**Kick-off: VTOL fixed-wing survey drone**

Authorities that watch over dams, rivers and coasts want an electric aircraft that patrols for hours on its wing and takes off and lands vertically, since few sites have a runway. Their own technicians will fly it, take it apart and replace damaged sections. We plan to build 40 a year.

What it must do:

- Fly 3.5 hours without payload, cruising on about 600 W. Our chargers serve 12-cell lithium packs of 44.4 V, so that voltage is fixed.
- Carry a 4 kg survey payload for at least 1.5 hours. Payloads are boxes up to 136 × 178 × 100 mm that look straight down. They are held by six M3 screws, in two rows 120 mm apart at 70 mm pitch.
- Send daylight and thermal pictures from the horizon to straight down, in any direction.
- Weigh no more than 24.9 kg at take-off, which keeps it under the 25 kg class limit.
- Span no more than 3.6 m. Taken apart with hand tools, no section may be longer than 1.8 m, so that it travels in a van.
- Withstand 3 g in gusts and in straight landings, and 1.5 g when it touches down still drifting.
- Work from -10 to 45 °C, after standing in full sun, and in light rain.

Cost: the airframe, without drives, packs, electronics and cameras, should cost us no more than €9,000 apiece, with tooling spread over the first three years. Choose processes and suppliers to suit.

A technician must be able to reach the packs, the electronics and the motor controllers without cutting anything open. Tell me early if any target can't be met, and what it would take to meet it.

---

**What 3.5 hours rules out**

Hover at 24.9 kg takes 244 N. Four rotors of 292 mm radius carry 61 N each. The ideal power is 61^1.5 / √(2 × 1.225 × 0.268) = 590 W, or about 950 W from the packs after losses. A pure multicopter would draw 3.8 kW for 3.5 hours, which is 13.3 kWh or 44 kg of cells at 300 Wh/kg. So a wing must carry the aircraft.

Tilting two rotors forward would save a cruise motor and propeller, about 0.6 kg. It would add two tilting joints that mustn't fail near the ground. I use four fixed lift rotors, which stop in cruise, and a pusher in the tail.

Two 16 Ah packs and a 24 Ah range pack hold 56 × 44.4 = 2,490 Wh. Take-off, transitions and landing use about 140 Wh and cruise 600 × 3.5 = 2,100 Wh. A tenth is left.

**Where the rotors go**

The lift rotors stand on two booms, 520 mm either side of the middle. At 562 mm behind the centre, the rear discs pass about 15 mm behind the trailing edge. The front pair mirrors them, so the centre of gravity lies midway. All four lean 5° outward. Changing each thrust by 20 N then adds 4 × 20 × 0.087 × 0.562 = 3.9 N m of yaw, in the same sense as the motors' reaction.

A rotor needs about 820 W at its shaft. At an assumed 4,500 rpm that is 1.7 N m, against 2.0 rated and 3.6 peak. At 6,000 rpm it would lift 1.8 times the hover load, 109 N.

That thrust bends the boom most at its pylon's front screws: 109 N × 566 mm = 62 N m. The wire slot lies behind them and sees less. Even with all of it, the slotted 30 × 1.5 aluminium tube, whose section modulus is near 500 mm³, would see about 124 MPa against a yield of 276. Carbon would be lighter. Aluminium costs less and takes drilled screws and pins.

**Carrying lift and twist across the fuselage**

The wing has about 1.0 m² and spans 3.2 m. At 3 g each half lifts 366 N, centred 687 mm out: 252 N m. The 27.9 × 24 carbon joiner has a modulus of 965 mm³ and sees 260 MPa. A 20 × 17 tube would see 670 MPa, more than I'd ask of it.

In a hard yaw one boom may have 109 N in front and 13 N behind. That twists its inner panel with 96 × 0.562 = 54 N m. A second joiner, 110 mm behind the first, takes this as a couple of 490 N. One thicker joiner couldn't, because a round tube turns in its bore.

Wings part at the root and at half span. A steel tongue and a shoulder screw hold each panel. The arms part at threaded collars, which draw a cone home, and a key pin sets each arm's angle. Electrical plugs mate as the sections close.

**Skins that grow, spars that don't**

In the sun a skin may be 45 K warmer than when it was bonded. ASA then grows about 0.43%, or 2.7 mm over an inner panel, and carbon hardly at all. So each wing spar is bonded at one station and slides in its other ribs. On the inner panels that station is beside the boom, which leaves about 1.4 mm to either end. Stringers and webs are ASA too.

**Range pack or payload**

The payload flies in the range pack's place, so the balance hardly moves. A bent aluminium tray carries either one. Its tabs slide under ears of two frames, and the main packs shut it in. Six clinch nuts match the given pattern, and the payload looks down through a window 60 mm clear. The two main packs always fly; they leave (1,421 - 140 - 142) / 600 = 1.9 hours.

**Tail, surfaces and pusher**

Two fins at 38° above level do the work of three surfaces. A tail on longer booms would have to pass the rear rotors. Cruise needs about 0.9 N m at 5,000 rpm, against the pusher motor's rated 1.6.

At 30 m/s the full dynamic pressure on an aileron of 636 × 50 mm gives 17.5 N × 25 mm = 0.44 N m. Horn and servo arm are both 22 mm long, so the servo's rated 0.8 N m suffices.

**Legs**

At 3 g the front pair of feet takes 63% of 733 N, or 231 N each, 168 mm outside the bolts. The crown of the 5 mm 7075 bow is 60 mm wide there, less two 5.5 mm holes: 39 N m gives 190 MPa against a yield near 500. Plywood doublers stiffen the frame above it.

**Camera head**

A ball under the chin turns endlessly on a slip ring and tilts from 20° up to 100° down. Motors drive both axes directly. A brass weight balances the ball: 3 mm of imbalance in 0.4 kg would ask 0.012 N m of a motor rated at 0.05. Rubber dampers carry the head.

**Made forty times a year**

Laminated carbon and glass shells would be lightest, but their hours of hand work don't fit €9,000. Injection moulds don't pay at this volume. So:

- Large shells are vacuum-formed ASA, 1.0 mm on the wings and 1.7 mm on the hull. They need one-sided tools and sides with draft.
- Fairings, latch seats, pylons and the tail cone are sintered nylon, which needs no tools and builds in bosses and ribs.
- Frames and ribs are laser-cut birch plywood. Ledges and notches in the frames locate the floor and the side plates.
- Couplings are turned aluminium. Motors, packs, radios and carbon tubes are bought.

**Leads, build and service**

Hover draws 86 A, transition 131 A and all motors at their peak 270 A; the main packs alone give 160 A, or 320 A for 20 s. Four motor controllers sit on finned plates in the inner wings, close to their motors. The fifth shares a tray with the power board. At the power board and the controllers, heavy leads end in keyed, latching plugs.

Floor, frames and side plates are bonded as a cage and lowered into the hull. Sleeves, legs, trays and harness follow, then the decks are bonded on. Panels are built separately around their spars. Propellers go on last.

In service the packs, the payload tray and then the power tray leave through the front hatch. The avionics tray lifts out of the rear one. A heat plate unscrews from below and hangs on its leads.

**Check against the brief**

- 3.5 hours at 600 W and 44.4 V: to be tested. The energy is there, but at about 24 m/s and 60% drive efficiency the drag may be only 15 N, a glide ratio of 16 with legs and stopped rotors in the wind. The drag must be summed piece by piece, and any excess must come off legs, booms and rotors.
- 4 kg payload: missed within the mass limit. With the camera head off, the aircraft would weigh just over 25 kg; with it on, even 3.5 kg brings it to about 25.3 kg. The full 4 kg would make that 25.8 kg, 0.9 kg too much.
- Payload flight of 1.5 hours: 1.9 by the same budget, to be tested.
- Payload box and screw pattern: met; 137 × 181 × 103 mm are free, and the nuts stand in rows 120 mm apart at 70 mm pitch. Its view down: to be tested, since a wide lens may see the window's edge. How wide do your payloads look? If the edge shows, the window must grow.
- Pictures: missed aft, where the legs, the belly and its antenna stand in the view near the horizon; met elsewhere, as the level lenses look out at 148 and 149 mm, under the collar at 175 mm. May the aircraft turn to bring that sector into view? If not, before release a second day and thermal camera must go where legs, antenna and pusher leave the view aft clear, and its mass must be saved too.
- Take-off mass of 24.9 kg: missed. I estimate 25.3 kg with range pack and harness. This is the price of formed and sintered shells; laminated ones would recover it at a higher cost. Before release enough of the shells must be laminated to save the 0.9 kg, the thick hull shells first, since wing skins that no longer grow would need new stringers and webs too. The laminated shells must be weighed and priced: may the airframe cost more than €9,000 if it has to? The model still has the formed shells, and it lacks the second day and thermal camera.
- Span: met, 3.2 m against 3.6 m. Longest section: met, 1.62 m with the pitot tube against 1.8 m.
- 3 g, and 1.5 g with drift: to be tested. The front leg has margin by calculation in a straight landing. Its load with drift is still to be worked out, and the joiner's 260 MPa to be set against its maker's strength; skins, bonds and the rear leg's slotted frame need proof loads.
- Temperature and rain: to be tested. Sliding spars, foam seals and drains are there for it. The packs' output at -10 °C and the controllers' heat at 45 °C have yet to be calculated.
- Access: to be tested. Nothing has to be cut, but the plugs of the power board and the fifth controller lie under the bonded centre deck and must be reached through the hatches. If a hand can't free them there, the deck needs a hatch of its own.
- €9,000: not costed. Formed skins, laser-cut plywood and aluminium booms serve it; every shell that is laminated to save mass works against it. Suppliers must be chosen and their quotes added up, with tooling spread over 120 aircraft.

One more weak spot: an upright pusher blade clears the ground by only 5 mm. The motor parks it level and runs it only in the air or on a stand. If parking fails, a blade may strike as the legs give; longer legs or a smaller propeller must rule that out.

design.py (build123d, millimetres) builds the pieces and their assembly, and ends with product, the parts list, where each made piece names the folder of its shop programs. Its other words: bodies: what moves as one, the first standing still; joins: how the copies of a body hold; joints: a tree, each at 0 in the pose drawn; loops: pins that close a linkage; cables: drawn only; order: each copy with the way it comes from, and how far; show: about six seconds of the product at work; yearly: how many are made in a year; spec: the ratings, loads, sizes and flows of such a product; drives: what moves each axis; tools: tool points with their payload; balances: it walks, flies, swims or balances. Part 1 of 5:

FILE: design.py
"""DroNet an electric lift-plus-cruise survey aircraft: x along the left wing, y aft, origin under the centre of the four rotors."""

import math
from functools import cache
from typing import NamedTuple

from build123d import *


SKIN, HULL_WALL, PRINT_WALL, CAP_WALL = 1.0, 1.7, 1.4, 1.1
GLUE, BOND, RIM, SEAM = 0.1, 0.18, 0.09, 0.6  # bond lines: usual, under a skin, half of that between two rims; a seam that opens

# Fuselage: y, half width, belly, crown, widest line, fullness
WAIST = 265
FUSELAGE = [(-828, 0, 254, 254, 254, 2), (-820, 25, 235, 272, 255, 2), (-785, 49, 216, 288, 260, 2.2), (-735, 66, 204, 303, WAIST, 2.5),
            (-650, 87, 190, 323, WAIST, 2.7), (-530, 109, 176, 340, WAIST, 2.7), (-380, 124, 163, 352, WAIST, 2.6), (-220, 133, 157, 359, WAIST, 2.5),
            (0, 134, 156, 359, WAIST, 2.5), (230, 125, 161, 349, WAIST, 2.5), (400, 109, 168, 337, WAIST, 2.4), (550, 90, 175, 324, WAIST, 2.2),
            (705, 70, 184, 310, WAIST, 2.1), (895, 51, 197, 296, 255, 2), (1050, 40, 206, 286, 248, 2), (1176, 33, 213, 279, 246, 2)]
NOSE_Y, TAIL_END, THRUST_Z = FUSELAGE[0][0], FUSELAGE[-1][0], FUSELAGE[-1][4]
NOSE_SEAM, HATCH_SEAM, BRIDGE_SEAM, DECK_SEAM, REAR_SEAM, TAIL_SEAM = -735, -280, -205, 245, 515, 705
CONE_SPLIT = 895  # the tail is sintered in two lengths and bonded
FULL_ABOVE, DRAFT = 2.2, 0.03
GNSS_Y, WHIP_Y, BELLY_WHIP_Y, BUSH_D = (-240, 616), 172, 661, 16
PITOT_Z, PITOT_D, PITOT_TIP = 259, 10, -913
FORWARD_CAMERA_Y, FORWARD_CAMERA_Z = -786, 232
FOAM, FOAM_GAP, LIP_REACH, BARB = (5, 3), 2, 6, 1.4  # hatch seals, width and free height; a barb each side holds a hatch down at its latch
NOSE_WALL, SEAL_LAND = HULL_WALL + 0.15, 2.6  # the formed hatch stays thicker at its shallow end; the rear hatch is stiffened over its seals
SILL_INSET, SILL_W, SILL_Z = HULL_WALL + 0.35, 6, (259.3, 263.3)
FRONT_SILL, REAR_SILL, RAIL_ENDS = (-730.5, -280.5), (244.5, 514.5), (-728, -287)
LATCH_SCREWS, KEEPER_SCREW, LATCH_PAD = [(0, -36), (0, -16)], (0, 15), (16, 36, -26)  # pad: width, length, middle
CATCH_SCREWS, CATCH_SLOT, PILOT = [(-12, 7), (12, 7)], (24, 4), 2.3
HATCH_PIN, HATCH_PINS, HATCH_PIN_PLAY, HATCH_SWING = (4, 12), [(-16, 289), (16, 289)], 0.4, 3.5  # two pins hook the front hatch into the nose frame; it then swings down onto its seals
NOSE_SCREWS, NOSE_PEGS = [(-42, 279), (42, 279)], [(-38, 230), (38, 230)]
TAIL_PINS, TAIL_LOCK, TAIL_PLUG_Z = [(-46, 262), (46, 262)], (24, 206), 230  # two pins carry the tail; two bolts tie it above and two tongues below; lock: x, z
TAIL_TIES, TIE_BOSS, TIE_GUSSET = [(-20, 291), (20, 291)], (19, 12), (2, 45)  # the bolts are reached from the rear hatch; boss: width, length; gusset: thickness, length
TIE_SLEEVE, TIE_NUT = (8, 5.3, 14, 1.5), (8, 5, 14, 1.5)  # they meet at the seam, so that the bolts clamp metal: outside, bore, flange, its thickness
TAIL_WINDOW, TAIL_LAND_Z = (262, 58, 34, 12), 297  # z, width, height, radius; the land that the latch draws onto the frame
SWITCH_Y, SWITCH_WELL = -764, (18, 10)  # the arming switch lies sunk in the nose's right side, away from all five discs; well: diameter, depth
SENSOR_Y, SENSOR_RING, SENSOR_GLASS, ACCESS_D = -185, 70, 64, 9  # the payload looks down through the belly; holes for the key to the power tray's dampers
TAIL_VENT, TAIL_VENTS, DRAIN = (5, 50), [(x, 800) for x in (-10, 0, 10)], (8, -40)  # air comes in round the camera and leaves under the tail; drain: diameter, y

# Frames, floor and trays
PLY, RIB, END_RIB, TRAY = 4, 3, 6, 1.5
FRAME_Y = {"gimbal": -588, "front leg": -365, "battery": -260, "stop": -110, "wing": 198, "avionics": 498, "rear leg": 570}
BOW_Y = {"front": -726, "rear": -338, "deck": 242}
FLOOR_Z, FLOOR_HALF, FLOOR_TAIL_HALF, FLOOR_TENON = 198, 79, 54, 80
SIDE_X, SIDE_Z = 86, (212, 288)
WING_NOTCH = (142, 81, 174, 50, 231)  # x, y, length, width, floor
PACK, PACK_X, PACK_Y = (74, 126, 120), 37.5, -351  # the two main packs stand under the front hatch
STRAP_Y, STRAP_W, STRAP_T = (PACK_Y - 36, PACK_Y + 36), 20, 1.2
PACK_STOP_Y, PACK_STOP_H = PACK_Y - PACK[1] / 2 - 0.5 - PLY / 2, 25
RANGE_PACK, RANGE_STRAP_X, LOAD_Y = (136, 178, 69), 48, -194.5  # it lies on the payload tray, and a payload of up to 136 x 178 x 100 takes its place
LOAD_HALF, LOAD_REACH, LOAD_WALL, LOAD_SLOT = RANGE_PACK[0] / 2, RANGE_PACK[1] / 2 + 3, 30, (22, 3, 18)  # tray: half width, half length, end walls; strap slot: width, height, middle
LOAD_TAB, LOAD_SHOULDER, EAR = 74, 78.5, (68.6, 13.5)  # its four tabs slide under ears of two frames, and the main packs shut it in; ear: x, height
LOAD_FRAMES = ("battery", "stop")
LOAD_NUT_X, LOAD_NUT_Y, CLINCH = 60, (-70, 0, 70), (4.2, 0.9, 6.3, 1.5)  # the payload's mount: 6 x M3 on 120 x 70; clinch nut: shank, its length, body, its height
LOAD_NUTS = [(x, y) for y in LOAD_NUT_Y for x in (-LOAD_NUT_X, LOAD_NUT_X)]
RUNNER, LOAD_Z = (12, 166, 7), FLOOR_Z + PLY  # two runners lift the tray, so that the nuts and the screws' tips have room: width, length, holes
LOAD_ROOM = (LOAD_HALF + 4, LOAD_Z + TRAY + 103)  # what the stop frame leaves the payload: half width, top
BRIDGE_PLUG_X, BRIDGE_PLUG_Z = 28, 331  # the range pack's socket on the left, the payload's on the right
PACK_PLUG_X, PACK_PLUG_Z, CABLE_WAY = 99, 238, (103, 253, 16, 52)  # way: x, z, width, height
FUSE_Y, FUSE_Z = -305, 248
DAMPER_H, STANDOFF_H, BOARD_T = 12, 8, 1.6
TRAY_Z = FLOOR_Z + DAMPER_H
POWER_TRAY, AVIONICS_TRAY = (136, 260, 32), (132, 240, 375)  # width, length, middle
POWER_DAMPERS = [(x, y) for y in (-88, 152) for x in (-62, 62)]
AVIONICS_DAMPERS = [(x, y) for y in (263, 486) for x in (-44, 44)]
POWER_BOARD, FLIGHT_BOARD, BOARD_EDGE = (112, 146, -23, 39), (84, 64, 304), 4.5  # width, length, middle, a further row of screws
BOARD_TOP = TRAY_Z + STANDOFF_H + BOARD_T
POWER_HEADERS = {"left pack": (23, -66, 4), "right pack": (-23, -66, 4), "left wing": (23, -37, 2), "right wing": (-23, -37, 2), "cruise": (0, -37, 2)}  # x, y, poles; any plug that fits a header has its poles right
POLE_PITCH, POLE_HOLE, HEADER_H, LEAD_PLUG_H = 10, 4.4, 13, 9
SHROUD_W, SHROUD_FLOOR, RAMP = 11, 3, (0.7, 3)  # each plug for heavy leads is keyed in a shroud, and latches under its ramp: height, depth under the mouth
POWER_PORTS = {"left wing": (45, 18), "payload": (28, 18), "airspeed": (14, 18), "cruise": (0, 18), "radio": (-11.5, 18), "switch": (-28, 18), "right wing": (-45, 18),
               "tail": (37, 30), "modem": (24, 30), "pulses": (11, 30), "link": (-8.7, 30), "video": (-24, 30), "bay": (-37, 30)}
SERVO_PORTS, SIGNAL_PORTS = ("left wing", "right wing", "tail"), ("airspeed", "cruise", "switch", "pulses", "link")
FLIGHT_PORTS = {"link": (-8, -25), "pulses": (13, -25), "left receiver": (26, 25), "modem": (13, 25), "radio": (0, 25), "video": (-13, 25), "right receiver": (-26, 25)}
SERVO_PORT_H, OUTLET_H, SIGNAL_PORT_H = 10, 7.5, 3.8  # Micro-Fit, JST XA and GH headers, which all latch
PACK_LEAD, WING_LEAD, CRUISE_LEAD = 6, 5, 4  # 8, 10 and 12 AWG
COMB_Z, COMB_WALL, CLIP_X, CLIP_LEADS = 268, 2, 75, {"plus": (-62, 270.5), "minus": (-89, 264)}  # the heavy leads snap into a comb on the main sleeve and a clip on each side plate; leads: y, z
BOXES = {"receiver": (40, 50, 13), "radio": (36, 56, 16), "video": (58, 64, 24), "modem": (50, 64, 16), "controller": (30, 80, 15), "airspeed": (20, 26, 10), "gimbal": (26, 40, 9), "fuse": (20, 60, 17)}
AVIONICS_BOXES = [("receiver", 43, 378), ("receiver", -43, 378), ("radio", 0, 378), ("video", -32, 448), ("modem", 34, 448)]
CRUISE_CONTROLLER_Y, AIRSPEED_Y = 94, -602
CONTROLLER_PLUGS, CONTROLLER_SHROUD, ELBOW = {"supply": 18, "motor": 24}, (14.5, 5, 8), (9.5, 7)  # two angled plugs on top of each controller: widths; shroud: y, height, depth; plug: reach, height


class Foil(NamedTuple):
    nose: float
    chord: float
    thick: float
    camber: float
    edge: float = 0.5  # half the thickness of the trailing edge


class Panel(NamedTuple):
    root: float
    tip: float
    root_foil: Foil
    tip_foil: Foil

    def at(self, x):
        return Foil(*(a + (b - a) * (x - self.root) / (self.tip - self.root) for a, b in zip(self.root_foil, self.tip_foil)))


class Stringer(NamedTuple):
    panel: Panel
    start: float
    end: float
    above: tuple  # shares of the chord under the top skin
    below: tuple


# Wing, measured from its main spar; the section is NACA 2513
SPAR_Y, WING_Z, INCIDENCE, ANHEDRAL = 30, 242, 2, 1.4
ROOT_X, JOINT_X, JOINT_GAP = 185, 813, 0.3
ROOT_FOIL, JOINT_FOIL, TIP_FOIL = Foil(-164, 418, 0.13, 0.02), Foil(-118, 316, 0.13, 0.02), Foil(-54, 214, 0.13, 0.02)
INNER = Panel(ROOT_X + JOINT_GAP, JOINT_X - SEAM, ROOT_FOIL, JOINT_FOIL)
OUTER = Panel(JOINT_GAP, 687, JOINT_FOIL, TIP_FOIL)
FAIRING = [(ROOT_X - JOINT_GAP, ROOT_FOIL), (168, Foil(-167, 427, 0.131, 0.02)), (152, Foil(-174, 446, 0.138, 0.02)), (138, Foil(-188, 478, 0.152, 0.02)), (124, Foil(-207, 514, 0.175, 0.02)), (100, Foil(-240, 570, 0.215, 0.02))]
REAR_FAIRING_WALL = 2.5  # it ties the rear joiner to hull and deck
FAIRING_SPLIT = 90  # sintered in two lengths and bonded
WING_TIP = [(OUTER.tip + BOND, 0, 0, TIP_FOIL), (705, 1.5, 4, Foil(-40, 200, 0.125, 0.02)), (724, 5, 12, Foil(-13, 174, 0.115, 0.015)), (744, 11, 20, Foil(22, 141, 0.105, 0.01)),
            (762, 18, 28, Foil(66, 99, 0.1, 0)), (777, 24, 34, Foil(117, 51, 0.11, 0)), (787, 29, 38, Foil(160, 12, 0.2, 0))]  # x, rise, roll, section
MAIN_SPAR, REAR_SPAR, OUTER_SPAR = (0, 6, 30, 28), (110, 5.5, 16, 14), (0, 4, 20, 17)  # y, z, outside, inside
MAIN_JOINER, REAR_JOINER, REAR_SLEEVE = (27.9, 24, 1300), (13.95, 12, 620), (16, 14.2)  # outside, inside, length; both are ground to slide, and carry the booms' pitch couple between them; the rear one is bonded in
ROOT_SLEEVE, SLEEVE_GAP = (18, REAR_SPAR[3], 30), 3  # bonded in the root rib with the panel on both joiners, it takes the wing's twist; the rear spar starts a gap further out
SPAR_SLIDE, MAIN_SLEEVE_L = 0.2, 2 * ROOT_X - 3  # the skins grow in the sun, so each spar is bonded at one station only, and slides in its other ribs
TUBE_LEAD, REAMED = 0.7, 0.1  # chamfer of a tube that is plugged in; play in a reamed bore
BUFFER, BUFFER_ROOM = (27, 3), 2  # foam discs centre the main joiner, and take up its length
BUSH_START, BUSH_LAND, OUTER_SPAR_IN = MAIN_JOINER[2] / 2 + BUFFER_ROOM, 36, 150
SPAR_LENGTHS = {"main": 625, "rear": 585, "outer": 718, "fin": 418}
INNER_RIBS, OUTER_RIBS, RIB_WALL = (345, 480, 560, 690), (145, 290, 422, 560), 5.5
STRINGER_T, STRINGER_LAP, NOSE_LAP = 1.2, 3.4, 12  # stringers keep the skins from buckling and, like the webs, are of ASA to grow with them; a glass tape laps the seam at each nose
STRINGER_DEPTHS = {INNER: (10, 8), OUTER: (10, 5)}  # at root and tip
INNER_ENDS, OUTER_ENDS = (INNER.root + END_RIB + 1, INNER.tip - END_RIB - 1), (OUTER.root + END_RIB + 1, OUTER.tip - PLY - 1)
STRINGERS = {"Inner stringer": Stringer(INNER, *INNER_ENDS, (0.17, 0.29, 0.41, 0.53, 0.65, 0.77), (0.16, 0.42, 0.82)),
             "Root stringer": Stringer(INNER, INNER_ENDS[0], INNER_RIBS[0] - RIB, (), (0.6,)),
             "Bay stringer": Stringer(INNER, INNER_ENDS[0], INNER_RIBS[1] - RIB, (), (0.71,)),  # the boom twists the panel, and this one stiffens the skin behind the heat plate's opening
             "Joint stringer": Stringer(INNER, INNER_RIBS[2] + RIB, INNER_ENDS[1], (), (0.6,)),
             "Outer stringer": Stringer(OUTER, *OUTER_ENDS, (0.19, 0.42, 0.52), (0.42,)),
             "Outer root stringer": Stringer(OUTER, OUTER_ENDS[0], OUTER_RIBS[1] - RIB, (0.3, 0.65), (0.6,))}
ROOT_LOCK, ROOT_PLUG, JOINT_LOCK, JOINT_PLUG, JOINT_PIN = (-60, 5), (56, 7), (-55, 4), (50, 6), (110, 5)  # y, z
JOINT_WINDOWS = [(-102, -74), (67, 99)]
TONGUE, TONGUE_PLAY, LOCK_SCREW_X, LOCK_SHOULDER = (14, 4, 22), 0.4, 14, (5, 5)  # tongue: width, thickness, reach; the screw's shoulder seats on it and pins it in its pocket
PIN_D, PIN_L, PIN_OUT, PIN_SLOT = 6, 24, 14, 1.2  # a locating pin stands in a slot, so that it doesn't fight the spar
POWER_PLUG, SIGNAL_PLUG, PACK_PLUG, PLUG_FLOAT = (40, 16), (18, 9), (24, 14), 0.5
BAY_Y, BAY_PLATE, BAY_GAP, BAY_SCREWS, BAY_CONTROLLERS = 59, (110, 76, 2), 1.3, (49.4, 31), (-17, 17)
HEAT_FINS, HEAT_FIN, HEAT_PITCH = 15, (1.3, 15), 7.6  # they stand in the open air under the wing: thickness, height
WING_TIP_PEGS, FIN_TIP_PEGS, PEG_D = [(-20, 2), (70, 4)], [(1040, 0), (1095, 0)], 5

# Fins, measured along the panel from where the two planes meet
FIN_APEX_Z, FIN_RISE, FIN_ROOT = 223, 38, 72
FIN = Panel(FIN_ROOT + JOINT_GAP, 440, Foil(911, 245, 0.125, 0), Foil(991, 175, 0.125, 0))
FIN_ENDS = (FIN.root + END_RIB + 1, FIN.tip - PLY - 1)
FIN_TIP = [(FIN.tip + BOND, 0, 0, FIN.tip_foil), (452, 0, 0, Foil(997, 169, 0.115, 0)), (464, 0, 0, Foil(1013, 154, 0.095, 0)), (472, 0, 0, Foil(1034, 134, 0.06, 0)), (476, 0, 0, Foil(1056, 116, 0.028, 0))]
FIN_SPAR, FIN_SPAR_ROOT, FIN_RIBS = (1015, 0, 12, 10), 22, (150, 280)
FIN_LOCK, FIN_PLUG, FIN_PIN = (1048, 0), (975, 0), (1080, 0)

# Control surfaces, measured from the horn on the hinge line
SURFACE_CHORD, SURFACE_NOSE, SURFACE_GAP = 50, 6.7, 4.5
RECESS, GROWTH, RUDDER_CHEEK = 1.7, 1.5, 8  # one lug locates each surface; at the others the nylon has room to grow in the sun
AILERON_HORN_X, AILERON_HALF, AILERON_RISE, AILERON_RANGE = 355, 318, 3.25, 20
RUDDER_HORN_X, RUDDER_ENDS, RUDDER_RANGE = 214, (-128, 212), 25
HINGE_PIN, HINGE_BORE, FITTING_T, WEB_Y, LUG_TENON = (3, 20), 3.1, 3, -9, 6
SERVO_Y, HORN_ARM, HORN_ROOT, BALL_W = -62, 22, (10, 29), 5.5
SERVO_CASE, SERVO_SCREWS, SERVO_WINDOW = (5, 35, -71, -35, 7.5), [(20, -76), (20, -30)], (80, 62, -53)
RIBLET_X, RIBLET_FRONT, WEB_FRONT = 44, -70, WEB_Y - RIB - GLUE  # each servo's tray stands between two riblets that are bonded to both skins
SERVO_DECK, SERVO_TENONS, SERVO_TENON_L = (-1, 4), (-59, -29), 12  # the tray's underside and top; its tenons' y
SERVO_LEAD = (-44, 5.9)  # y, z

# Booms and lift drives
BOOM_X, BOOM_Z, BOOM_D, BOOM_WALL, ROTOR_Y, CANT = 520, 208, 30, 1.5, 562, 5
BOOM_ENDS, BOOM_SLOT = (-116, 282), (60, 16)  # slot: length, width
BOOM_MIDDLE = sum(BOOM_ENDS) / 2
BOND_D, NOSE_D, COUPLING_BORE, FLANGE_D, COLLAR_D = BOOM_D - 2 * BOOM_WALL - 2 * GLUE, 24, 20, 33.5, 40
THREAD_D, THREAD_PITCH, THREAD_FROM, COUPLING_FACE, FLANGE_T, LIP_T = 36, 1.5, 7, 18, 4, 6
COLLAR_GROOVE = (39, 15, 17)  # diameter, from, to
RING_CORD, RING_GROOVE = 1.5, (32.4, 2, 2)  # an O-ring 30 x 1.5 brakes the collar against shaking loose; groove: diameter, land, width
CONE_FROM, CONE_ANGLE, FACE_GAP, NOSE_END, SOCKET_FLOOR = 10, 20, 0.5, -28, -31  # the collar draws the arm into a cone; that and the end of its long nose carry the rotor's moment
SOCKET_BOND, SOCKET_SCREW_Z, SPIGOT_BOND, ARM_SCREW_Z = 55, -44, 38, 52
KEY_D, KEY_L, KEY_R, KEY_Z, KEYWAY, KEYWAY_END, PLUG_EAR = 3, 6, 10.2, 3.5, 3.1, 4.5, 3  # a pin on top turns the arm right before its contacts meet, and a screw opposite locks it in
PYLON = [(-114, 17.5, 17.5, 17.5, 2), (-98, 20, 18.5, 26, 2.3), (-60, 25, 20, 42, 3), (0, 26.5, 20, 48, 3.5), (118, 26.5, 20, 48, 3.5), (200, 22, 19, 42, 3), (264, 17.5, 17.5, 22, 2)]  # y, half width, below, above, fullness
HANGER_X, HANGER_T, HANGER_FOOT, HANGER_SCREWS, PYLON_SEAT = 20, 8, -5, (-26, 90), -22
LIMITER, PYLON_BORE = (6, 4.4, 8, 1), BOOM_D + 0.4  # the pylon's screws clamp metal sleeves, not nylon: outside, bore, flange, its thickness
CUP = [(-74, 2, 2, 4, 2), (-66, 9, 7, 8, 2), (-52, 21, 13, 13, 2.2), (-30, 34, 18, 19, 2.7), (0, 39.5, 20, 22, 3.2), (26, 34, 19, 21, 2.8), (48, 22, 17.6, 18.5, 2.2), (66, 17.4, 17.4, 17.4, 2)]
MOUNT_D, MOUNT_Y, MOUNT_PLATE, MOUNT_BORE, CUP_SCREW_Y, MOUNT_SCREW_Y = 32, (-24, 26, 39, 66, 96), (-7.5, -3), 22, -19, 84  # y: tip, heel, shoulder, tube, end
MOUNT_WAIST = (26, 41, 57)  # diameter, from, to
MOTOR_BOLTS = [(15 * math.cos(a), 15 * math.sin(a)) for a in (math.radians(45 + 90 * k) for k in range(4))]  # 4 x M4 on a 30 circle
HUB_BOLTS = [(x * 2 / 3, y * 2 / 3) for x, y in MOTOR_BOLTS]  # 4 x M3 on a 20 circle
LIFT_MOTOR, CRUISE_MOTOR = (68, 28, 24, 28), (60, 44, 12, 14)  # diameter, height, teeth, magnets
LIFT_HUB, CRUISE_HUB = (27, 8, 14), (36, 18, 5)  # diameter, height, boss under it; the lift blades pass 15 over their arms
DRIVE_PINS, PUSHER_PARKED = (3, 6, 13), -3  # two pins clock the pusher to its motor's sensor: diameter, length, radius
LIFT_BLADE = [(8, 16, 0, 6), (28, 19, 14, 6), (55, 39, 24, 5.5), (85, 51, 22, 4.6), (130, 48, 18, 3.8), (190, 38, 14, 3), (250, 26, 11, 2.1), (280, 19, 10, 1.6), (292, 9, 10, 1)]  # radius, chord, pitch angle, thickness
CRUISE_BLADE = [(10, 22, 0, 14), (35, 28, 34, 13), (65, 40, 34, 9), (105, 44, 26, 7), (150, 40, 19, 5), (200, 30, 15, 3.5), (230, 21, 13, 2.4), (241, 11, 13, 1.4)]
FIREWALL_D, FIREWALL_FLANGE, FIREWALL_DEPTH, FIREWALL_FLOOR, FIREWALL_BORE, FIREWALL_SCREW_Z = 59.8, (66, 2), 18, 4, 52, -10
FIREWALL_HOLE, FIREWALL_VENT_D, FIREWALL_VENTS = 20, 8, [(21, 0), (0, 21), (-21, 0), (0, -21)]

LEG_T, LEG_FLAT, LEG_R, LEG_ANGLE, LEG_WIDTHS, LEG_SWEEP, LEG_DROP, FOOT_H = 5, 25, 122, 60, (46, 24), 50, 6, 4
LEG_FLARE, LEG_FLARE_L = {"front leg": 14, "rear leg": 0}, 32  # the front bow carries most, and its crown makes up for the bolt holes
LEG_BOLTS, LEG_PLATE, LEG_PLATE_RISE = [(x, y) for y in (-13, 13) for x in (-15, 15)], (50, 44, 6), 8
LEG_SPACER = (10, 5.3, LEG_DROP + LEG_PLATE_RISE)  # the bolts clamp metal from the bow to the plate: outside, bore, length
LEG_TONGUE, LEG_TONGUES = (18, 112), {"battery": "front leg", "avionics": "rear leg"}  # width, reach; the frame that takes it

# Camera ball
BALL_Y, BALL_Z, BALL_R, BALL_HALF, BALL_SPLIT, BALL_TILT, HULL_HOLE = -660, 153, 64, 38, -30, 35, 62
COLLAR_Y, COLLAR_HALF, COLLAR_FLOOR, COLLAR_TOP, COLLAR_WALL = -640, (70, 91), 175, 208, 3
SHELF_Z, CHEEK, YOKE_TOP = 252, (39, 43), (83, 87)
GIMBAL_DAMPERS = [(x, y) for y in (-36, 36) for x in (-42, 42)]
PAN_MOTOR, TILT_MOTOR = (46, 24, 13, 15), (36, 16, 3, 7)  # diameter, height, bore, bolt radius
TRUNNION_D, TRUNNION_BORE, TRUNNION_FLANGE, TRUNNION_BOLT, TRUNNION_L = 14.98, 10, (32, 2.5), 12, 12
TILT_SEAT, SEAT_RING = (24.03, 5), (28, 6.5, 21.5)  # bearing 6802, bonded; ring: outside, length, shoulder
BALANCE = (28, 15, 57, 10)  # brings the ball's weight onto the tilt axis: diameter, length, back, z
BEZEL_SCREWS, CAP_SCREWS = [(x, z) for z in (-24, 24) for x in (-29, 29)], [(-34, 0), (34, 0)]
DAY_LENS = (2, -4, 34, -58)  # x, z, window diameter, window seat
THERMAL_LENS, THERMAL_CAMERA = (-25, -5, 18, -51), (21, 21, 24)  # beside the day lens, so that it sees the horizon under the collar
GIMBAL_BOX_Y = 31

CUT = Mode.SUBTRACT
HERE = Location()
ALONG_X, ALONG_Y, FLIP = Plane.YZ.location, Rot(-90, 0, 0), Rot(180, 0, 0)
UPRIGHT = Rot(90, 0, 0)


def block(x0, x1, y0, y1, z0, z1, mode=Mode.ADD, at=HERE):
    with Locations(at * Pos(x0, y0, z0)):
        Box(x1 - x0, y1 - y0, z1 - z0, align=Align.MIN, mode=mode)


def boss(d, z0, z1, spots=((0, 0),), mode=Mode.ADD, at=HERE):
    with Locations(*(at * Pos(x, y, (z0 + z1) / 2) for x, y in spots)):
        Cylinder(d / 2, z1 - z0, mode=mode)


def hole(d, z0, z1, spots=((0, 0),), at=HERE):
    boss(d, z0, z1, spots, CUT, at)


def pad(width, length, radius, z0, z1, mode=Mode.ADD, at=HERE):
    with BuildSketch(Plane(at * Pos(0, 0, z0))) as outline:
        RectangleRounded(width, length, radius)
    extrude(outline.sketch, z1 - z0, mode=mode)


def circles(d, spots, mode=CUT):
    with Locations(*spots):
        Circle(d / 2, mode=mode)


def window(x, y, width, length, radius=0, mode=CUT):
    with Locations((x, y)):
        RectangleRounded(width, length, radius, mode=mode) if radius else Rectangle(width, length, mode=mode)


def slot(spot, d, travel):
    with Locations(spot):
        SlotCenterToCenter(travel, d, mode=CUT)


def profile(*corners):
    """Half the section of a round piece, as (diameter, z)."""
    return Face(Wire.make_polygon([(d / 2, 0, z) for d, z in corners]))


def closed(*edges):
    """Two curves that start together or apart, joined at both ends."""
    a, b = edges
    return Wire([a, *(Edge.make_line(a @ k, b @ k) for k in (1,) if (a @ k - b @ k).length > 1e-6), b, *(Edge.make_line(b @ k, a @ k) for k in (0,) if (a @ k - b @ k).length > 1e-6)])


def smooth(rows, at, key=lambda v: v):
    """The row at a place between rows, on curves that never overshoot."""
    xs = [key(row[0]) for row in rows]
    rates = [[(q - p) / (x1 - x0) for p, q in zip(a[1:], b[1:])] for a, b, x0, x1 in zip(rows, rows[1:], xs, xs[1:])]
    slopes = [rates[0], *([2 * p * q / (p + q) if p * q > 0 else 0 for p, q in zip(a, b)] for a, b in zip(rates, rates[1:])), rates[-1]]
    k = max(0, min(len(rows) - 2, sum(x <= key(at) for x in xs) - 1))
    h = xs[k + 1] - xs[k]
    t = (key(at) - xs[k]) / h
    return [(1 + 2 * t) * (1 - t) ** 2 * a + t * (1 - t) ** 2 * h * p + t * t * (3 - 2 * t) * b + t * t * (t - 1) * h * q for a, b, p, q in zip(rows[k][1:], rows[k + 1][1:], slopes[k], slopes[k + 1])]


def steps(start, end, count):
    return [start + (end - start) * k / count for k in range(count + 1)]


def arch_point(wide, high, full, angle, draft):
    r = (abs(math.cos(angle)) ** full + abs(math.sin(angle)) ** full) ** (-1 / full)
    rise = high * r * math.sin(angle)
    return Vector((wide - draft * abs(rise)) * r * math.cos(angle), rise)


def arch(wide, high, mid, full, draft=0.0, rim=0.0):
    """Half a section from side to side, above its widest line or, with a negative height, below it."""
    points = [arch_point(wide, high, full, a, draft) + Vector(0, mid) for a in steps(0, math.pi, 16)]
    for k in (0, -1):
        points[k] += Vector(0, math.copysign(rim, high))
    return Edge.make_spline(points, [Vector(-draft * abs(high), way * high) * (math.pi / 16) for way in (1, -1)], parameters=list(range(17)), scale=False)


def across(y):
    return Plane.XZ.offset(-y)


def pod(rows, y0, y1, inset=0.0):
    """A smooth body along y through rows of half width, depth, height and fullness."""
    sections = []
    for y in steps(y0, y1, 16):
        row, ahead = smooth(rows, y), smooth(rows, y + 0.1)
        wide, low, high = (v - inset * math.hypot(1, (w - v) * 10) for v, w in zip(row[:3], ahead))
        sections.append(across(y) * closed(arch(wide, high, 0, row[3]), arch(wide, -low, 0, min(row[3], 2.8))))
    return Solid.make_loft(sections)


def station(y):
    return smooth(FUSELAGE, y, lambda v: math.sqrt(max(v - NOSE_Y, 0)))


def girth_sizes(y, side, inset):
    row = station(y)
    lean = [math.hypot(1, (b - a) * 5) for a, b in zip(station(y - 0.1), station(y + 0.1))]
    k = 2 if side > 0 else 1
    return row[0] - inset * lean[0], row[k] - row[3] - side * inset * lean[k], row[3], min(row[4], FULL_ABOVE) if side > 0 else row[4]


def girth(y, side, inset=0.0, rim=0.0):
    return arch(*girth_sizes(y, side, inset), DRAFT, rim)


def stations(y0, y1):
    ends = [math.sqrt(y - NOSE_Y) for y in (y0, y1)]
    return [NOSE_Y + s * s for s in steps(*ends, max(2, math.ceil((ends[1] - ends[0]) / 0.9)))]


@cache
def fuselage(y0, y1, inset=0.0):
    return Solid.make_loft([across(y) * closed(girth(y, 1, inset), girth(y, -1, inset)) for y in stations(y0, y1)])


def shell(y0, y1, side, outer, inner, rim=RIM):
    """The wall between two depths under the fuselage's surface, above or below the waist."""
    return Solid.make_loft([across(y) * closed(girth(y, side, outer, rim), girth(y, side, inner, rim)) for y in stations(y0, y1)])


def seat(y, degrees=90, lift=0.6):
    """A plane that lies on the upper fuselage, its y pointing aft; 0 degrees is the left side."""
    def point(at, angle):
        wide, high, mid, full = girth_sizes(at, 1, 0)
        p = arch_point(wide, high, full, math.radians(angle), DRAFT)
        return Vector(p.X, at, p.Y + mid)
    round_it, aft = point(y, degrees - 1) - point(y, degrees + 1), point(y + 1, degrees) - point(y - 1, degrees)
    return Plane(point(y, degrees), round_it, round_it.cross(aft)).location * Pos(0, 0, lift)


def foil_height(foil, u, side):
    half = 5 * foil.thick * (0.2969 * math.sqrt(u) - 0.126 * u - 0.3516 * u**2 + 0.2843 * u**3 - 0.1036 * u**4)
    return foil.chord * (side * half + 4 * foil.camber * u * (1 - u)) + side * foil.edge * u


def height(foil, y, side):
    """The upper or lower surface at y; side 0 is the mean line."""
    return foil_height(foil, (y - foil.nose) / foil.chord, side)


def foil_point(foil, s, side, inset):
    a, b = max(s - 1e-5, 0) ** 2, (s + 1e-5) ** 2
    way = Vector((b - a) * foil.chord, foil_height(foil, b, side) - foil_height(foil, a, side)).normalized() if s else Vector(0, side)
    return Vector(foil.nose + s * s * foil.chord, foil_height(foil, s * s, side)) + Vector(way.Y, -way.X) * side * inset


def last(holds):
    low, high = 0.55, 1.0
    for _ in range(24):
        low, high = ((low + high) / 2, high) if holds((low + high) / 2) else (low, (low + high) / 2)
    return low


def skin_curve(foil, side, inset):
    """One surface from the bond line at the nose to the trailing edge."""
    points = [foil_point(foil, s, side, inset) for s in steps(0, last(lambda s: side * foil_point(foil, s, side, inset).Y > RIM), 14)]
    return Edge.make_spline([Vector(points[0].X, side * RIM), *points[1:-1], Vector(points[-1].X, side * RIM) if inset > 0 else points[-1]], parameters=list(range(15)))


def section(foil, inset=0.0, edge=0.9, start=0.0, count=14):
    """The whole section, cut off where the trailing edge is as thin as edge."""
    end = last(lambda s: foil_point(foil, s, 1, inset).Y - foil_point(foil, s, -1, inset).Y > edge)
    return closed(*(Edge.make_spline([foil_point(foil, s, side, inset) for s in steps(start, end, count)], parameters=list(range(count + 1))) for side in (1, -1)))


def skin(panel, side):
    def cut(foil):
        outer, inner = skin_curve(foil, side, 0), skin_curve(foil, side, SKIN)
        heel = Vector((outer @ 1).X, side * RIM)
        return Wire([outer, Edge.make_line(outer @ 1, heel), Edge.make_line(heel, inner @ 1), inner, Edge.make_line(inner @ 0, outer @ 0)])
    return Solid.make_loft([Plane.YZ.offset(x) * cut(panel.at(x)) for x in (panel.root, panel.tip)], ruled=True)


def mirrored(place, even="x"):
    """The same place on the right side, for a piece that is even about the named one of its own axes."""
    plane, other = Plane(place), lambda v: Vector(-v.X, v.Y, v.Z)
    return Plane(other(plane.origin), other(plane.x_dir) * (-1 if even == "x" else 1), other(plane.z_dir) * (-1 if even == "z" else 1)).location


def both(*places, even="x"):
    return [*places, *(mirrored(place, even) for place in places)]


def hinge_line(panel, x):
    """On the chord plane above the horn, with x along the hinge."""
    edge = lambda foil: foil.nose + foil.chord
    sweep = math.degrees(math.atan2(edge(panel.tip_foil) - edge(panel.root_foil), panel.tip - panel.root))
    return Pos(x, edge(panel.at(x)) - SURFACE_CHORD) * Rot(0, 0, sweep)


def lower_face(foil, y0, y1):
    """A plane through the lower surface at two places along the chord."""
    z0, z1 = height(foil, y0, -1), height(foil, y1, -1)
    return Pos(0, (y0 + y1) / 2, (z0 + z1) / 2) * Rot(math.degrees(math.atan2(z1 - z0, y1 - y0)), 0, 0)


def board_holes(board):
    return [(i * (board[0] / 2 - BOARD_EDGE), y) for y in (BOARD_EDGE - board[1] / 2, board[1] / 2 - BOARD_EDGE, *board[3:]) for i in (-1, 1)]


def box_holes(kind):
    return [(0, j * (BOXES[kind][1] / 2 - 6)) for j in (-1, 1)]


def shifted(spots, dx, dy):
    return [(x + dx, y + dy) for x, y in spots]


def ring(radius, count, start=0):
    return [(radius * math.cos(a), radius * math.sin(a)) for a in (math.radians(start + 360 * k / count) for k in range(count))]


def pole_spots(count):
    """Along a header from its plus end."""
    return [((k - (count - 1) / 2) * POLE_PITCH, 0) for k in range(count)]


def poles(name):
    """On the power board; the right side's headers are turned round, so that plus lies inboard on both."""
    x, y, count = POWER_HEADERS[name]
    return [(x + (-dx if x < 0 else dx), y) for dx, _ in pole_spots(count)]


def belly(frame):
    return round(station(FRAME_Y[frame])[1])


WING = Pos(0, SPAR_Y, WING_Z) * Rot(-INCIDENCE, 0, 0)
DROOP = Pos(JOINT_X, 0, 0) * Rot(0, ANHEDRAL, 0)
OUTBOARD = WING * DROOP
SPAR_SOCKET = DROOP * Pos(0, *OUTER_SPAR[:2]) * ALONG_X
TAIL = Pos(0, 0, FIN_APEX_Z) * Rot(0, -FIN_RISE, 0)
AILERON_HINGE = hinge_line(OUTER, AILERON_HORN_X) * Pos(0, 0, AILERON_RISE) * Rot(-math.degrees(math.atan2(AILERON_RISE, SURFACE_CHORD)), 0, 0)
RUDDER_HINGE = hinge_line(FIN, RUDDER_HORN_X)
BAY_X = (INNER_RIBS[0] + INNER_RIBS[1]) / 2
BAY = Pos(BAY_X, 0, 0) * lower_face(INNER.at(BAY_X), BAY_Y - BAY_PLATE[1] / 2, BAY_Y + BAY_PLATE[1] / 2)
BOOM = Pos(BOOM_X, 0, BOOM_Z)
PUSHER = Pos(0, TAIL_END + FIREWALL_FLANGE[1], THRUST_Z) * ALONG_Y
GIMBAL = Pos(0, BALL_Y, BALL_Z)
BALL = GIMBAL * Rot(BALL_TILT, 0, 0)
LATCHES = [seat(y) for y in (HATCH_SEAM, DECK_SEAM, TAIL_SEAM)]
NOSE_CATCHES, REAR_CATCHES = both(seat(NOSE_SEAM, 12, 0.5) * Rot(0, 0, 180)), both(seat(REAR_SEAM, 38, 0.5))
SWITCH = seat(SWITCH_Y, 176, -SWITCH_WELL[1])
TAIL_JOINT = TAIL_SEAM + JOINT_GAP
TAIL_LOCKS = both(Pos(TAIL_LOCK[0], TAIL_JOINT, TAIL_LOCK[1]) * Rot(0, 0, 90), even="y")
SENSOR = Pos(0, SENSOR_Y, round(station(SENSOR_Y)[1]))
BRIDGE_PLUGS = [Pos(x, BRIDGE_SEAM - END_RIB - 2, BRIDGE_PLUG_Z) * UPRIGHT for x in (BRIDGE_PLUG_X, -BRIDGE_PLUG_X)]
COMB = Pos((WING * Pos(0, *MAIN_SPAR[:2])).position)
GNSS_SEATS = [Pos(0, y, round(station(y)[2] + 1.5)) for y in GNSS_Y]
WHIP_SEATS = [Pos(0, WHIP_Y, station(WHIP_Y)[2] + 0.7), Pos(0, BELLY_WHIP_Y, station(BELLY_WHIP_Y)[1] - 0.8) * FLIP]


# Fuselage shells

def hull_openings():
    with BuildSketch() as openings:
        circles(2 * HULL_HOLE, [(0, BALL_Y)], Mode.ADD)
        circles(11, [spot for leg in ("front leg", "rear leg") for spot in shifted(LEG_BOLTS, 0, FRAME_Y[leg])], Mode.ADD)
        circles(BUSH_D + 2 * GLUE, [(0, BELLY_WHIP_Y)], Mode.ADD)
        circles(DRAIN[0], [(0, DRAIN[1])], Mode.ADD)
        circles(ACCESS_D, POWER_DAMPERS, Mode.ADD)
        circles(10, [(x, TAIL_JOINT - LOCK_SCREW_X) for x in (-TAIL_LOCK[0], TAIL_LOCK[0])], Mode.ADD)
        circles(SENSOR_RING + 2 * GLUE, [(0, SENSOR_Y)], Mode.ADD)
    return openings.sketch


def latch_opening(seam):
    with BuildSketch() as opening:
        window(0, seam + LATCH_PAD[2], LATCH_PAD[0] + 2 * GLUE, LATCH_PAD[1] + 2 * GLUE, 3 + GLUE, Mode.ADD)
    return opening.sketch


def deck_openings():
    with BuildSketch() as openings:
        add(latch_opening(DECK_SEAM))
        circles(BUSH_D + 2 * GLUE, [(0, WHIP_Y)], Mode.ADD)
    return openings.sketch


HULL_ENDS, HATCH_ENDS, DECK_ENDS = (NOSE_SEAM, TAIL_SEAM), (NOSE_SEAM + SEAM, HATCH_SEAM - SEAM), (BRIDGE_SEAM + BOND, DECK_SEAM)


@cache
def make_hull():
    x, y, length, width, floor = WING_NOTCH
    with BuildPart() as hull:
        add(shell(*HULL_ENDS, -1, 0, HULL_WALL))
        extrude(hull_openings(), WAIST, mode=CUT)
        with BuildSketch(Plane.XY.offset(floor)):
            with Locations((x, y), (-x, y)):
                SlotOverall(length, width, rotation=90)
        extrude(amount=WAIST, mode=CUT)
    return hull.part


@cache
def make_front_hatch():
    with BuildPart() as hatch:
        add(shell(*HATCH_ENDS, 1, 0, HULL_WALL))
        extrude(latch_opening(HATCH_SEAM), 2 * WAIST, mode=CUT)
    return hatch.part


@cache
def make_centre_deck():
    with BuildPart() as deck:
        add(shell(*DECK_ENDS, 1, 0, HULL_WALL))
        extrude(deck_openings(), 2 * WAIST, mode=CUT)
    return deck.part


def lip(seam, way, wall, root=3):
    """Reaches under the next cover, whose wall is given, and carries its foam."""
    add(shell(*sorted((seam + way * LIP_REACH, seam - way * root)), 1, wall + FOAM_GAP, wall + FOAM_GAP + PRINT_WALL, rim=2))


def ledge(seam, way, wall=HULL_WALL):
    """A rib beside a seam, with a lip."""
    add(shell(*sorted((seam - way * 1.5, seam - way * 4.5)), 1, 0.7, 7, rim=1))
    lip(seam, way, wall)


def rim_x(y, inset):
    return girth_sizes(y, 1, inset)[0]


def rim_strip(ends, inset, width):
    """Follows the left side at the waist, seen from above."""
    return Face(closed(*(Edge.make_spline([(rim_x(y, depth), y) for y in steps(*ends, 12)]) for depth in (inset, inset + width))))


def finger(x, width, barb):
    """Hangs from a hatch inside the sill, whose edge is at x."""
    face, under = x - (0.3 if barb else 0.5), SILL_Z[0] - 0.05
    hook = [(face, under), (x + BARB, under), (x + BARB, under - 1)] if barb else [(face, under)]
    return [(face - width, WAIST + 6), (face - width, under - 6), (face - 1.5, under - 6), *hook[::-1], (face, WAIST + 6)]


def keeper_seat(at):
    pad(14, 14, 3, -9, 0, at=at * Pos(*KEEPER_SCREW))
    hole(PILOT, -10, 1, [KEEPER_SCREW], at)


def catch_seats(places):
    for at in places:
        pad(34, 8, 3, -10, 0, at=at * Pos(0, CATCH_SCREWS[0][1]))
        hole(PILOT, -9, 1, CATCH_SCREWS, at)


def antenna_seat(at):
    boss(28, -6, 0, at=at)
    hole(6.5, -7, 1, at=at)  # SMA bulkhead


@cache
def make_bridge():
    with BuildPart() as bridge:
        add(shell(HATCH_SEAM, BRIDGE_SEAM, 1, 0, PRINT_WALL))
        ledge(HATCH_SEAM, -1)
        ledge(BRIDGE_SEAM, 1)
        keeper_seat(LATCHES[0])
        antenna_seat(GNSS_SEATS[0])
        for at, (width, high) in zip(BRIDGE_PLUGS, (PACK_PLUG, SIGNAL_PLUG)):
            bracket = at * Pos(-width / 2 - 5, -high / 2 - 4, -JOINT_GAP - END_RIB) * Solid.make_box(width + 10, 60, END_RIB)
            add(bracket & fuselage(HATCH_SEAM, BRIDGE_SEAM, 0.5))
            block(-width / 2 - GLUE, width / 2 + GLUE, -high / 2 - GLUE, high / 2 + GLUE, -8, 1, CUT, at)
    return bridge.part


@cache
def make_rear_hatch():
    flange = Pos(0, 0, SILL_Z[1] + FOAM_GAP) * rim_strip((DECK_SEAM + LIP_REACH + 1, REAR_SEAM - LIP_REACH - 1), 0.8, 10)
    with BuildPart() as hatch:
        add(shell(DECK_SEAM + SEAM, REAR_SEAM - SEAM, 1, 0, PRINT_WALL))
        extrude([flange, flange.mirror(Plane.YZ)], 2, dir=(0, 0, 1))
        for seam, way in ((DECK_SEAM, 1), (REAR_SEAM, -1)):
            add(shell(*sorted((seam + way * (SEAM + 0.2), seam + way * (LIP_REACH + 0.5))), 1, 0.7, SEAL_LAND, rim=1.5))
        for k, y in enumerate(steps(DECK_SEAM + 26, REAR_SEAM - 22, 2)):
            add(shell(y - 1.5, y + 1.5, 1, 0.7, 9, rim=1))
            slant = math.degrees(math.atan2(station(y - 1)[0] - station(y + 1)[0], 2))
            for at in both(Pos(rim_x(y, SILL_INSET + SILL_W), y) * Rot(0, 0, slant) * UPRIGHT, even="z"):
                with BuildSketch(Plane(at)):
                    Polygon(*finger(0, 4, k == 0), align=None)
                extrude(amount=7, both=True)
        keeper_seat(LATCHES[1])
    return hatch.part


@cache
def make_deck_lip():
    root = BOW_Y["deck"] + PLY / 2 + GLUE
    with BuildPart() as piece:
        add(shell(root, root + 2, 1, SEAL_LAND + FOAM_GAP + 0.5, 12, rim=3))
        lip(DECK_SEAM, 1, SEAL_LAND, DECK_SEAM - root - 0.3)
    return piece.part


def tie_bosses(face, end, body):
    """Each hangs from the crown on two gussets, which run on from its end."""
    width, (thick, length) = TIE_BOSS[0], TIE_GUSSET
    toe = end + math.copysign(length, end - face)
    with BuildPart() as bosses:
        for x, z in TAIL_TIES:
            block(x - width / 2, x + width / 2, *sorted((face, end)), z - 8, z + 40)
            for way in (-1, 1):
                with BuildSketch(Plane.YZ.offset(x + way * (width - thick) / 2)):
                    Polygon((end, z - 8), (toe, z + 22), (toe, z + 40), (end, z + 40), align=None)
                extrude(amount=thick / 2, both=True)
        add(body, mode=Mode.INTERSECT)
    return bosses.part


TIE_FRONT, TIE_BACK = TAIL_SEAM - END_RIB - TIE_BOSS[1], TAIL_SEAM + TIE_BOSS[1]


@cache
def make_rear_deck():
    with BuildPart() as deck:
        add(shell(REAR_SEAM, TAIL_SEAM, 1, 0, HULL_WALL))
        for y in steps(REAR_SEAM + 70, TAIL_SEAM - 60, 1):
            add(shell(y - 1.5, y + 1.5, 1, 0.7, 7, rim=1))
        ledge(REAR_SEAM, -1, SEAL_LAND)
        catch_seats(REAR_CATCHES)
        antenna_seat(GNSS_SEATS[1])
        pad(*LATCH_PAD[:2], 3, -9, 0, at=LATCHES[2] * Pos(0, LATCH_PAD[2]))
        hole(PILOT, -10, 1, LATCH_SCREWS, LATCHES[2])
        add(tie_bosses(TAIL_SEAM - END_RIB - GLUE, TIE_FRONT, fuselage(REAR_SEAM, TAIL_SEAM, 0.9)))
        hole(TIE_SLEEVE[0] + 2 * GLUE, -TAIL_SEAM, -TIE_FRONT, TAIL_TIES, UPRIGHT)
    return deck.part


def latch_pad(seam, at):
    """Stands through a window in a formed cover and takes the latch's screws."""
    crown, middle = station(seam + LATCH_PAD[2])[2], Pos(0, seam + LATCH_PAD[2])
    with BuildPart() as seat_block:
        pad(*LATCH_PAD[:2], 3, crown - 8, crown + 5, at=middle)
        pad(LATCH_PAD[0] + 10, LATCH_PAD[1] + 3, 4, -9, -4.4, at=at * Pos(0, LATCH_PAD[2]))
        block(-20, 20, -60, 10, 0, 10, CUT, at)
        hole(PILOT, -12, 1, LATCH_SCREWS, at)
    return seat_block.part


@cache
def make_hatch_pad():
    return latch_pad(HATCH_SEAM, LATCHES[0])


@cache
def make_deck_pad():
    return latch_pad(DECK_SEAM, LATCHES[1])


def catch(slotted):
    with BuildSketch() as outline:
        window(0, 3, 38, 18, 3, Mode.ADD)
        circles(3.2, CATCH_SCREWS)
        if slotted:
            SlotOverall(*CATCH_SLOT, mode=CUT)
    return plate(outline.sketch, 2)


@cache
def make_catch():
    return catch(False)


@cache
def make_rear_catch():
    return catch(True)


@cache
def make_antenna_bush():
    with BuildPart() as bush:
        revolve(profile((6.5, -4.5), (BUSH_D - 1, -4.5), (BUSH_D, -4), (BUSH_D, 0), (19, 0), (18, 1.5), (6.5, 1.5)))
    return bush.part


@cache
def make_belly_bush():
    """Its foot follows the belly, so that the antenna hangs plumb."""
    with BuildPart() as bush:
        revolve(profile((6.5, -3), (24, -3), (23, 0), (18, 1.5), (6.5, 1.5)))
        add(WHIP_SEATS[1].inverse() * fuselage(BELLY_WHIP_Y - 30, BELLY_WHIP_Y + 30, -GLUE), mode=CUT)
        revolve(profile((6.5, -4.5), (BUSH_D - 1, -4.5), (BUSH_D, -4), (BUSH_D, 1), (6.5, 1)))
    return bush.part

@cache
def make_sensor_ring():
    with BuildPart() as rim:
        revolve(profile((SENSOR_RING - 1, -1.5), (SENSOR_RING + 9, -1.5), (SENSOR_RING + 12, 0.5), (SENSOR_RING + 12, 6), (SENSOR_RING - 1, 6)))
        add(SENSOR.inverse() * fuselage(SENSOR_Y - 60, SENSOR_Y + 60, -GLUE), mode=CUT)
        revolve(profile((SENSOR_GLASS - 4, -1.5), (SENSOR_RING, -1.5), (SENSOR_RING, 5.5), (SENSOR_RING - 1, 6), (SENSOR_GLASS + 1.4, 6), (SENSOR_GLASS + 0.4, 5.5), (SENSOR_GLASS + 0.4, 0), (SENSOR_GLASS - 4, 0)))
    return rim.part


@cache
def make_nose_cone():
    back = NOSE_SEAM - 0.15
    with BuildPart() as nose:
        add(fuselage(NOSE_Y + 0.3, back))
        add(fuselage(NOSE_Y + 7, back - 3, PRINT_WALL), mode=CUT)
        boss(8, -back + 1, -back + 13, NOSE_SCREWS, at=UPRIGHT)
        boss(PEG_D, -back - PLY, -back + 1, NOSE_PEGS, at=UPRIGHT)
        hole(PILOT, -back - 1, -back + 12, NOSE_SCREWS, UPRIGHT)
        pad(58, 62, 12, -back - 1, -back + 4, CUT, UPRIGHT * Pos(0, 252))
        catch_seats(NOSE_CATCHES)
        lip(NOSE_SEAM, 1, NOSE_WALL, 2)
        add(SWITCH * Pos(0, 0, -4) * Solid.make_cylinder(SWITCH_WELL[0] / 2 + PRINT_WALL, 20) & fuselage(NOSE_Y + 7, back - 3, 0.6))
        hole(SWITCH_WELL[0], 0, 20, at=SWITCH)
        hole(7.2, -5, 1, at=SWITCH)
        boss(16, -NOSE_Y - 24, -NOSE_Y + 1, [(0, PITOT_Z)], at=UPRIGHT)
        hole(PITOT_D + 2 * GLUE, -NOSE_Y - 25, -NOSE_Y + 2, [(0, PITOT_Z)], UPRIGHT)
        boss(16, -FORWARD_CAMERA_Y, -FORWARD_CAMERA_Y + 21, [(0, FORWARD_CAMERA_Z)], at=UPRIGHT)
        hole(12.2, -FORWARD_CAMERA_Y - 1, -NOSE_Y, [(0, FORWARD_CAMERA_Z)], UPRIGHT)
    return nose.part


@cache
def make_ball_collar():
    def bowl(inset, levels):
        return Solid.make_loft([Pos(0, COLLAR_Y, COLLAR_FLOOR + z) * Wire.make_ellipse(COLLAR_HALF[1] + grow - inset, COLLAR_HALF[0] + grow - inset).rotate(Axis.Z, 90) for z, grow in levels], ruled=True)
    with BuildPart() as collar:
        add(bowl(0, [(0, -3), (4, 0), (66, 1)]))
        add(bowl(COLLAR_WALL, [(2, -1.5), (4, 0), (67, 1)]), mode=CUT)
        add(fuselage(NOSE_SEAM - 15, -530, -GLUE), mode=CUT)
        block(-80, 80, NOSE_SEAM, -530, COLLAR_TOP, WAIST, CUT)  # takes the feather edge off its cheeks
        hole(2 * HULL_HOLE, COLLAR_FLOOR - 1, COLLAR_FLOOR + 4, [(0, BALL_Y)])
    return collar.part


def root_fairing(front):
    def body(inset, rows):
        return Solid.make_loft([Plane.YZ.offset(x) * section(foil, inset, 1.2) for x, foil in rows])
    face = FAIRING[0][0]
    with BuildPart() as fairing:
        add(body(0, FAIRING))
        add(body(PRINT_WALL if front else REAR_FAIRING_WALL, [(face - 3, ROOT_FOIL), *FAIRING[1:-1], (FAIRING[-1][0] - 1, FAIRING[-1][1])]), mode=CUT)
        block(0, ROOT_X, *((FAIRING_SPLIT, 400) if front else (-300, FAIRING_SPLIT + GLUE)), -100, 100, CUT)
        y, z, d, _ = MAIN_SPAR if front else REAR_SPAR
        boss(d + 5, face - 25, face - 1, [(y, z)], at=ALONG_X)
        hole(d + 2 * GLUE, 100, ROOT_X, [(y, z)], ALONG_X)
        if front:
            lock_boss(Pos(ROOT_X, *ROOT_LOCK), -JOINT_GAP, height(ROOT_FOIL, ROOT_LOCK[0], -1) - ROOT_LOCK[1] + 0.7)
            plug_hole(POWER_PLUG, Pos(ROOT_X, *ROOT_PLUG))
        add(WING.inverse() * fuselage(*HULL_ENDS, -0.15), mode=CUT)
    return fairing.part


def lock_boss(at, face, low, wall=1.0):
    """Takes a panel's tongue in a blind pocket with a flared mouth; the screw comes from below."""
    (width, thick, reach), play, seat_z = TONGUE, TONGUE_PLAY, -TONGUE[1] / 2 - LOCK_SHOULDER[1]
    block(-reach - 3, face - wall, -width / 2 - 3, width / 2 + 3, seat_z, thick / 2 + 3, at=at)
    boss(12, low, seat_z + 1, [(-LOCK_SCREW_X, 0)], at=at)
    block(-reach - 1, 1, -width / 2 - play, width / 2 + play, -thick / 2 - play, thick / 2 + play, CUT, at)
    with BuildSketch(Plane(at * Pos(face, 0) * ALONG_X)) as mouth:
        Rectangle(width + 2 * play + 2, thick + 2 * play + 2)
    extrude(mouth.sketch, -1.5, taper=45, mode=CUT)
    hole(LOCK_SHOULDER[0] + 0.5, seat_z - 1, thick / 2 + 1.8, [(-LOCK_SCREW_X, 0)], at)
    hole(9, -30, seat_z, [(-LOCK_SCREW_X, 0)], at)


def plug_hole(size, at):
    """The wall is as thick here as an end rib, so that the flange bears on it."""
    block(-JOINT_GAP - END_RIB, -JOINT_GAP - 1, -size[0] / 2 - 4, size[0] / 2 + 4, -size[1] / 2 - 2, size[1] / 2 + 2, at=at)
    block(-8, 1, -size[0] / 2 - GLUE, size[0] / 2 + GLUE, -size[1] / 2 - GLUE, size[1] / 2 + GLUE, CUT, at)


def right_hand(left):
    with BuildPart() as right:
        add(mirror(left, Plane.YZ, mode=Mode.PRIVATE))
    return right.part


@cache
def make_front_fairing_left():
    return root_fairing(True)


@cache
def make_front_fairing_right():
    return right_hand(make_front_fairing_left())


@cache
def make_rear_fairing_left():
    return root_fairing(False)


@cache
def make_rear_fairing_right():
    return right_hand(make_rear_fairing_left())


# Frames and trays

def frame_outline(y, thick=PLY, lid=HULL_WALL + BOND, bilge=HULL_WALL + BOND):
    """Bears on the hull's bilges; flats at the keel, the waist and the crown leave room for water and wires."""
    y = min((y - thick / 2, y + thick / 2), key=lambda v: station(v)[0])
    wide, low, high = station(y)[:3]
    with BuildSketch() as outline:
        add(Face(closed(girth(y, 1, lid), girth(y, -1, bilge))))
        window(0, (low + high) / 2, 2 * (wide - HULL_WALL - 3.5), high - low - 2 * HULL_WALL - 9, mode=Mode.INTERSECT)
    return outline.sketch


def plate(outline, thick):
    with BuildPart() as piece:
        extrude(outline, thick / 2, dir=(0, 0, 1), both=True)
    return piece.part


def open_frame(name, top, ledge_half, side_half, sill=FLOOR_Z - PLY - GLUE, head=400, bond=BOND, thick=PLY):
    """Where the hull flares, its slope opens the bond line, so less is left at the frame's narrow side."""
    with BuildSketch() as outline:
        add(frame_outline(FRAME_Y[name], thick, lid=HULL_WALL + (BOND if head < top else 1.2), bilge=HULL_WALL + bond))
        window(0, top + 100, 400, 200)
        corners = [(ledge_half + GLUE, sill), (ledge_half + GLUE, SIDE_Z[0] - GLUE), (side_half + GLUE, SIDE_Z[0] - GLUE), (side_half + GLUE, head)]
        if name in LOAD_FRAMES:
            under, over = LOAD_Z + TRAY + 0.4, FLOOR_Z + EAR[1]
            corners[1:1] = [(ledge_half + GLUE, FLOOR_Z + GLUE), (LOAD_TAB + 0.3, FLOOR_Z + GLUE), (LOAD_TAB + 0.3, under), (EAR[0], under), (EAR[0], over), (LOAD_TAB, over)]
        Polygon(*corners, *((-x, z) for x, z in corners[::-1]), align=None, mode=CUT)
        if name.endswith("leg"):
            roof, half = belly(name) + LEG_PLATE_RISE + LEG_PLATE[2] + GLUE, LEG_PLATE[0] / 2 + GLUE
            window(0, roof - 20, 2 * half, 40)
            circles(4, [(way * (half + 0.6), roof - 1.5) for way in (-1, 1)])  # relief, so that no crack starts in the corners
        elif belly(name) < sill - 28:
            for x in (-34, 34):
                window(x, belly(name) + 21, 36, 14, 6)
        if name in LEG_TONGUES:
            window(0, belly(LEG_TONGUES[name]) + LEG_PLATE_RISE + LEG_PLATE[2] / 2, LEG_TONGUE[0] + 2 * GLUE, LEG_PLATE[2] + 2 * GLUE)
        if side_half > SIDE_X:
            for x in (-CABLE_WAY[0], CABLE_WAY[0]):
                window(x, *CABLE_WAY[1:], 7.5)
    return outline.sketch


@cache
def make_nose_frame():
    with BuildSketch() as outline:
        add(frame_outline(NOSE_SEAM + PLY / 2, lid=NOSE_WALL + FOAM_GAP + PRINT_WALL + 0.5, bilge=HULL_WALL))  # the hull's flare leaves the bond line
        window(0, SHELF_Z - PLY - GLUE + 17, 56 + 2 * GLUE, 34)
        window(0, 230, 44, 20, 6)
        circles(3.2, NOSE_SCREWS)
        circles(PEG_D + 0.3, NOSE_PEGS)
        circles(HATCH_PIN[0] + HATCH_PIN_PLAY, HATCH_PINS)
    return plate(outline.sketch, PLY)


@cache
def make_gimbal_frame():
    return plate(open_frame("gimbal", SHELF_Z - PLY - GLUE, 40, 60, 202, bond=GLUE / 2), PLY)


@cache
def make_front_leg_frame():
    with BuildSketch() as outline:
        add(open_frame("front leg", SILL_Z[0] - GLUE, FLOOR_HALF, FLOOR_HALF + 3))
        for x in (-PACK_PLUG_X, PACK_PLUG_X):
            window(x, PACK_PLUG_Z, PACK_PLUG[1] + 2 * GLUE, PACK_PLUG[0] + 2 * GLUE)
    return plate(outline.sketch, PLY)


@cache
def make_leg_doubler():
    """One on each face of the front leg's frame makes a beam of it between the leg plate and the floor."""
    return plate(open_frame("front leg", SIDE_Z[0] - 1, FLOOR_HALF, FLOOR_HALF + 3, thick=PLY + 2 * END_RIB), END_RIB)


@cache
def make_battery_frame():
    return plate(open_frame("battery", SIDE_Z[1], FLOOR_HALF, SIDE_X + PLY / 2), PLY)


@cache
def make_stop_frame():
    with BuildSketch() as outline:
        add(open_frame("stop", 400, FLOOR_HALF, SIDE_X + PLY / 2, head=SIDE_Z[1] + GLUE))
        window(0, LOAD_ROOM[1] - 20, 2 * LOAD_ROOM[0], 40, 5)
        window(0, BRIDGE_PLUG_Z, 96, 20, 9)
    return plate(outline.sketch, PLY)


@cache
def make_wing_frame():
    return plate(open_frame("wing", SIDE_Z[1], FLOOR_HALF, SIDE_X + PLY / 2), PLY)


@cache
def make_avionics_frame():
    return plate(open_frame("avionics", WAIST - 12, FLOOR_TAIL_HALF, 70), PLY)


@cache
def make_rear_leg_frame():
    return plate(open_frame("rear leg", WAIST - 3, 30, 56, 206, bond=GLUE / 2), PLY)


@cache
def make_tail_frame():
    with BuildSketch() as outline:
        add(frame_outline(TAIL_SEAM - END_RIB / 2, END_RIB, HULL_WALL + GLUE))
        circles(PIN_D + 1.5 * GLUE, TAIL_PINS[:1])
        slot(TAIL_PINS[1], PIN_D + 1.5 * GLUE, PIN_SLOT)
        for way in (-1, 1):
            window(way * TAIL_LOCK[0], TAIL_LOCK[1], TONGUE[0] + 2 * TONGUE_PLAY + 0.4, TONGUE[1] + 2 * TONGUE_PLAY + 0.4)
        circles(TIE_SLEEVE[0] + 2 * GLUE, TAIL_TIES)
        window(0, TAIL_PLUG_Z, POWER_PLUG[0] + 2 * GLUE, POWER_PLUG[1] + 2 * GLUE)
        window(0, *TAIL_WINDOW)
    return plate(outline.sketch, END_RIB)
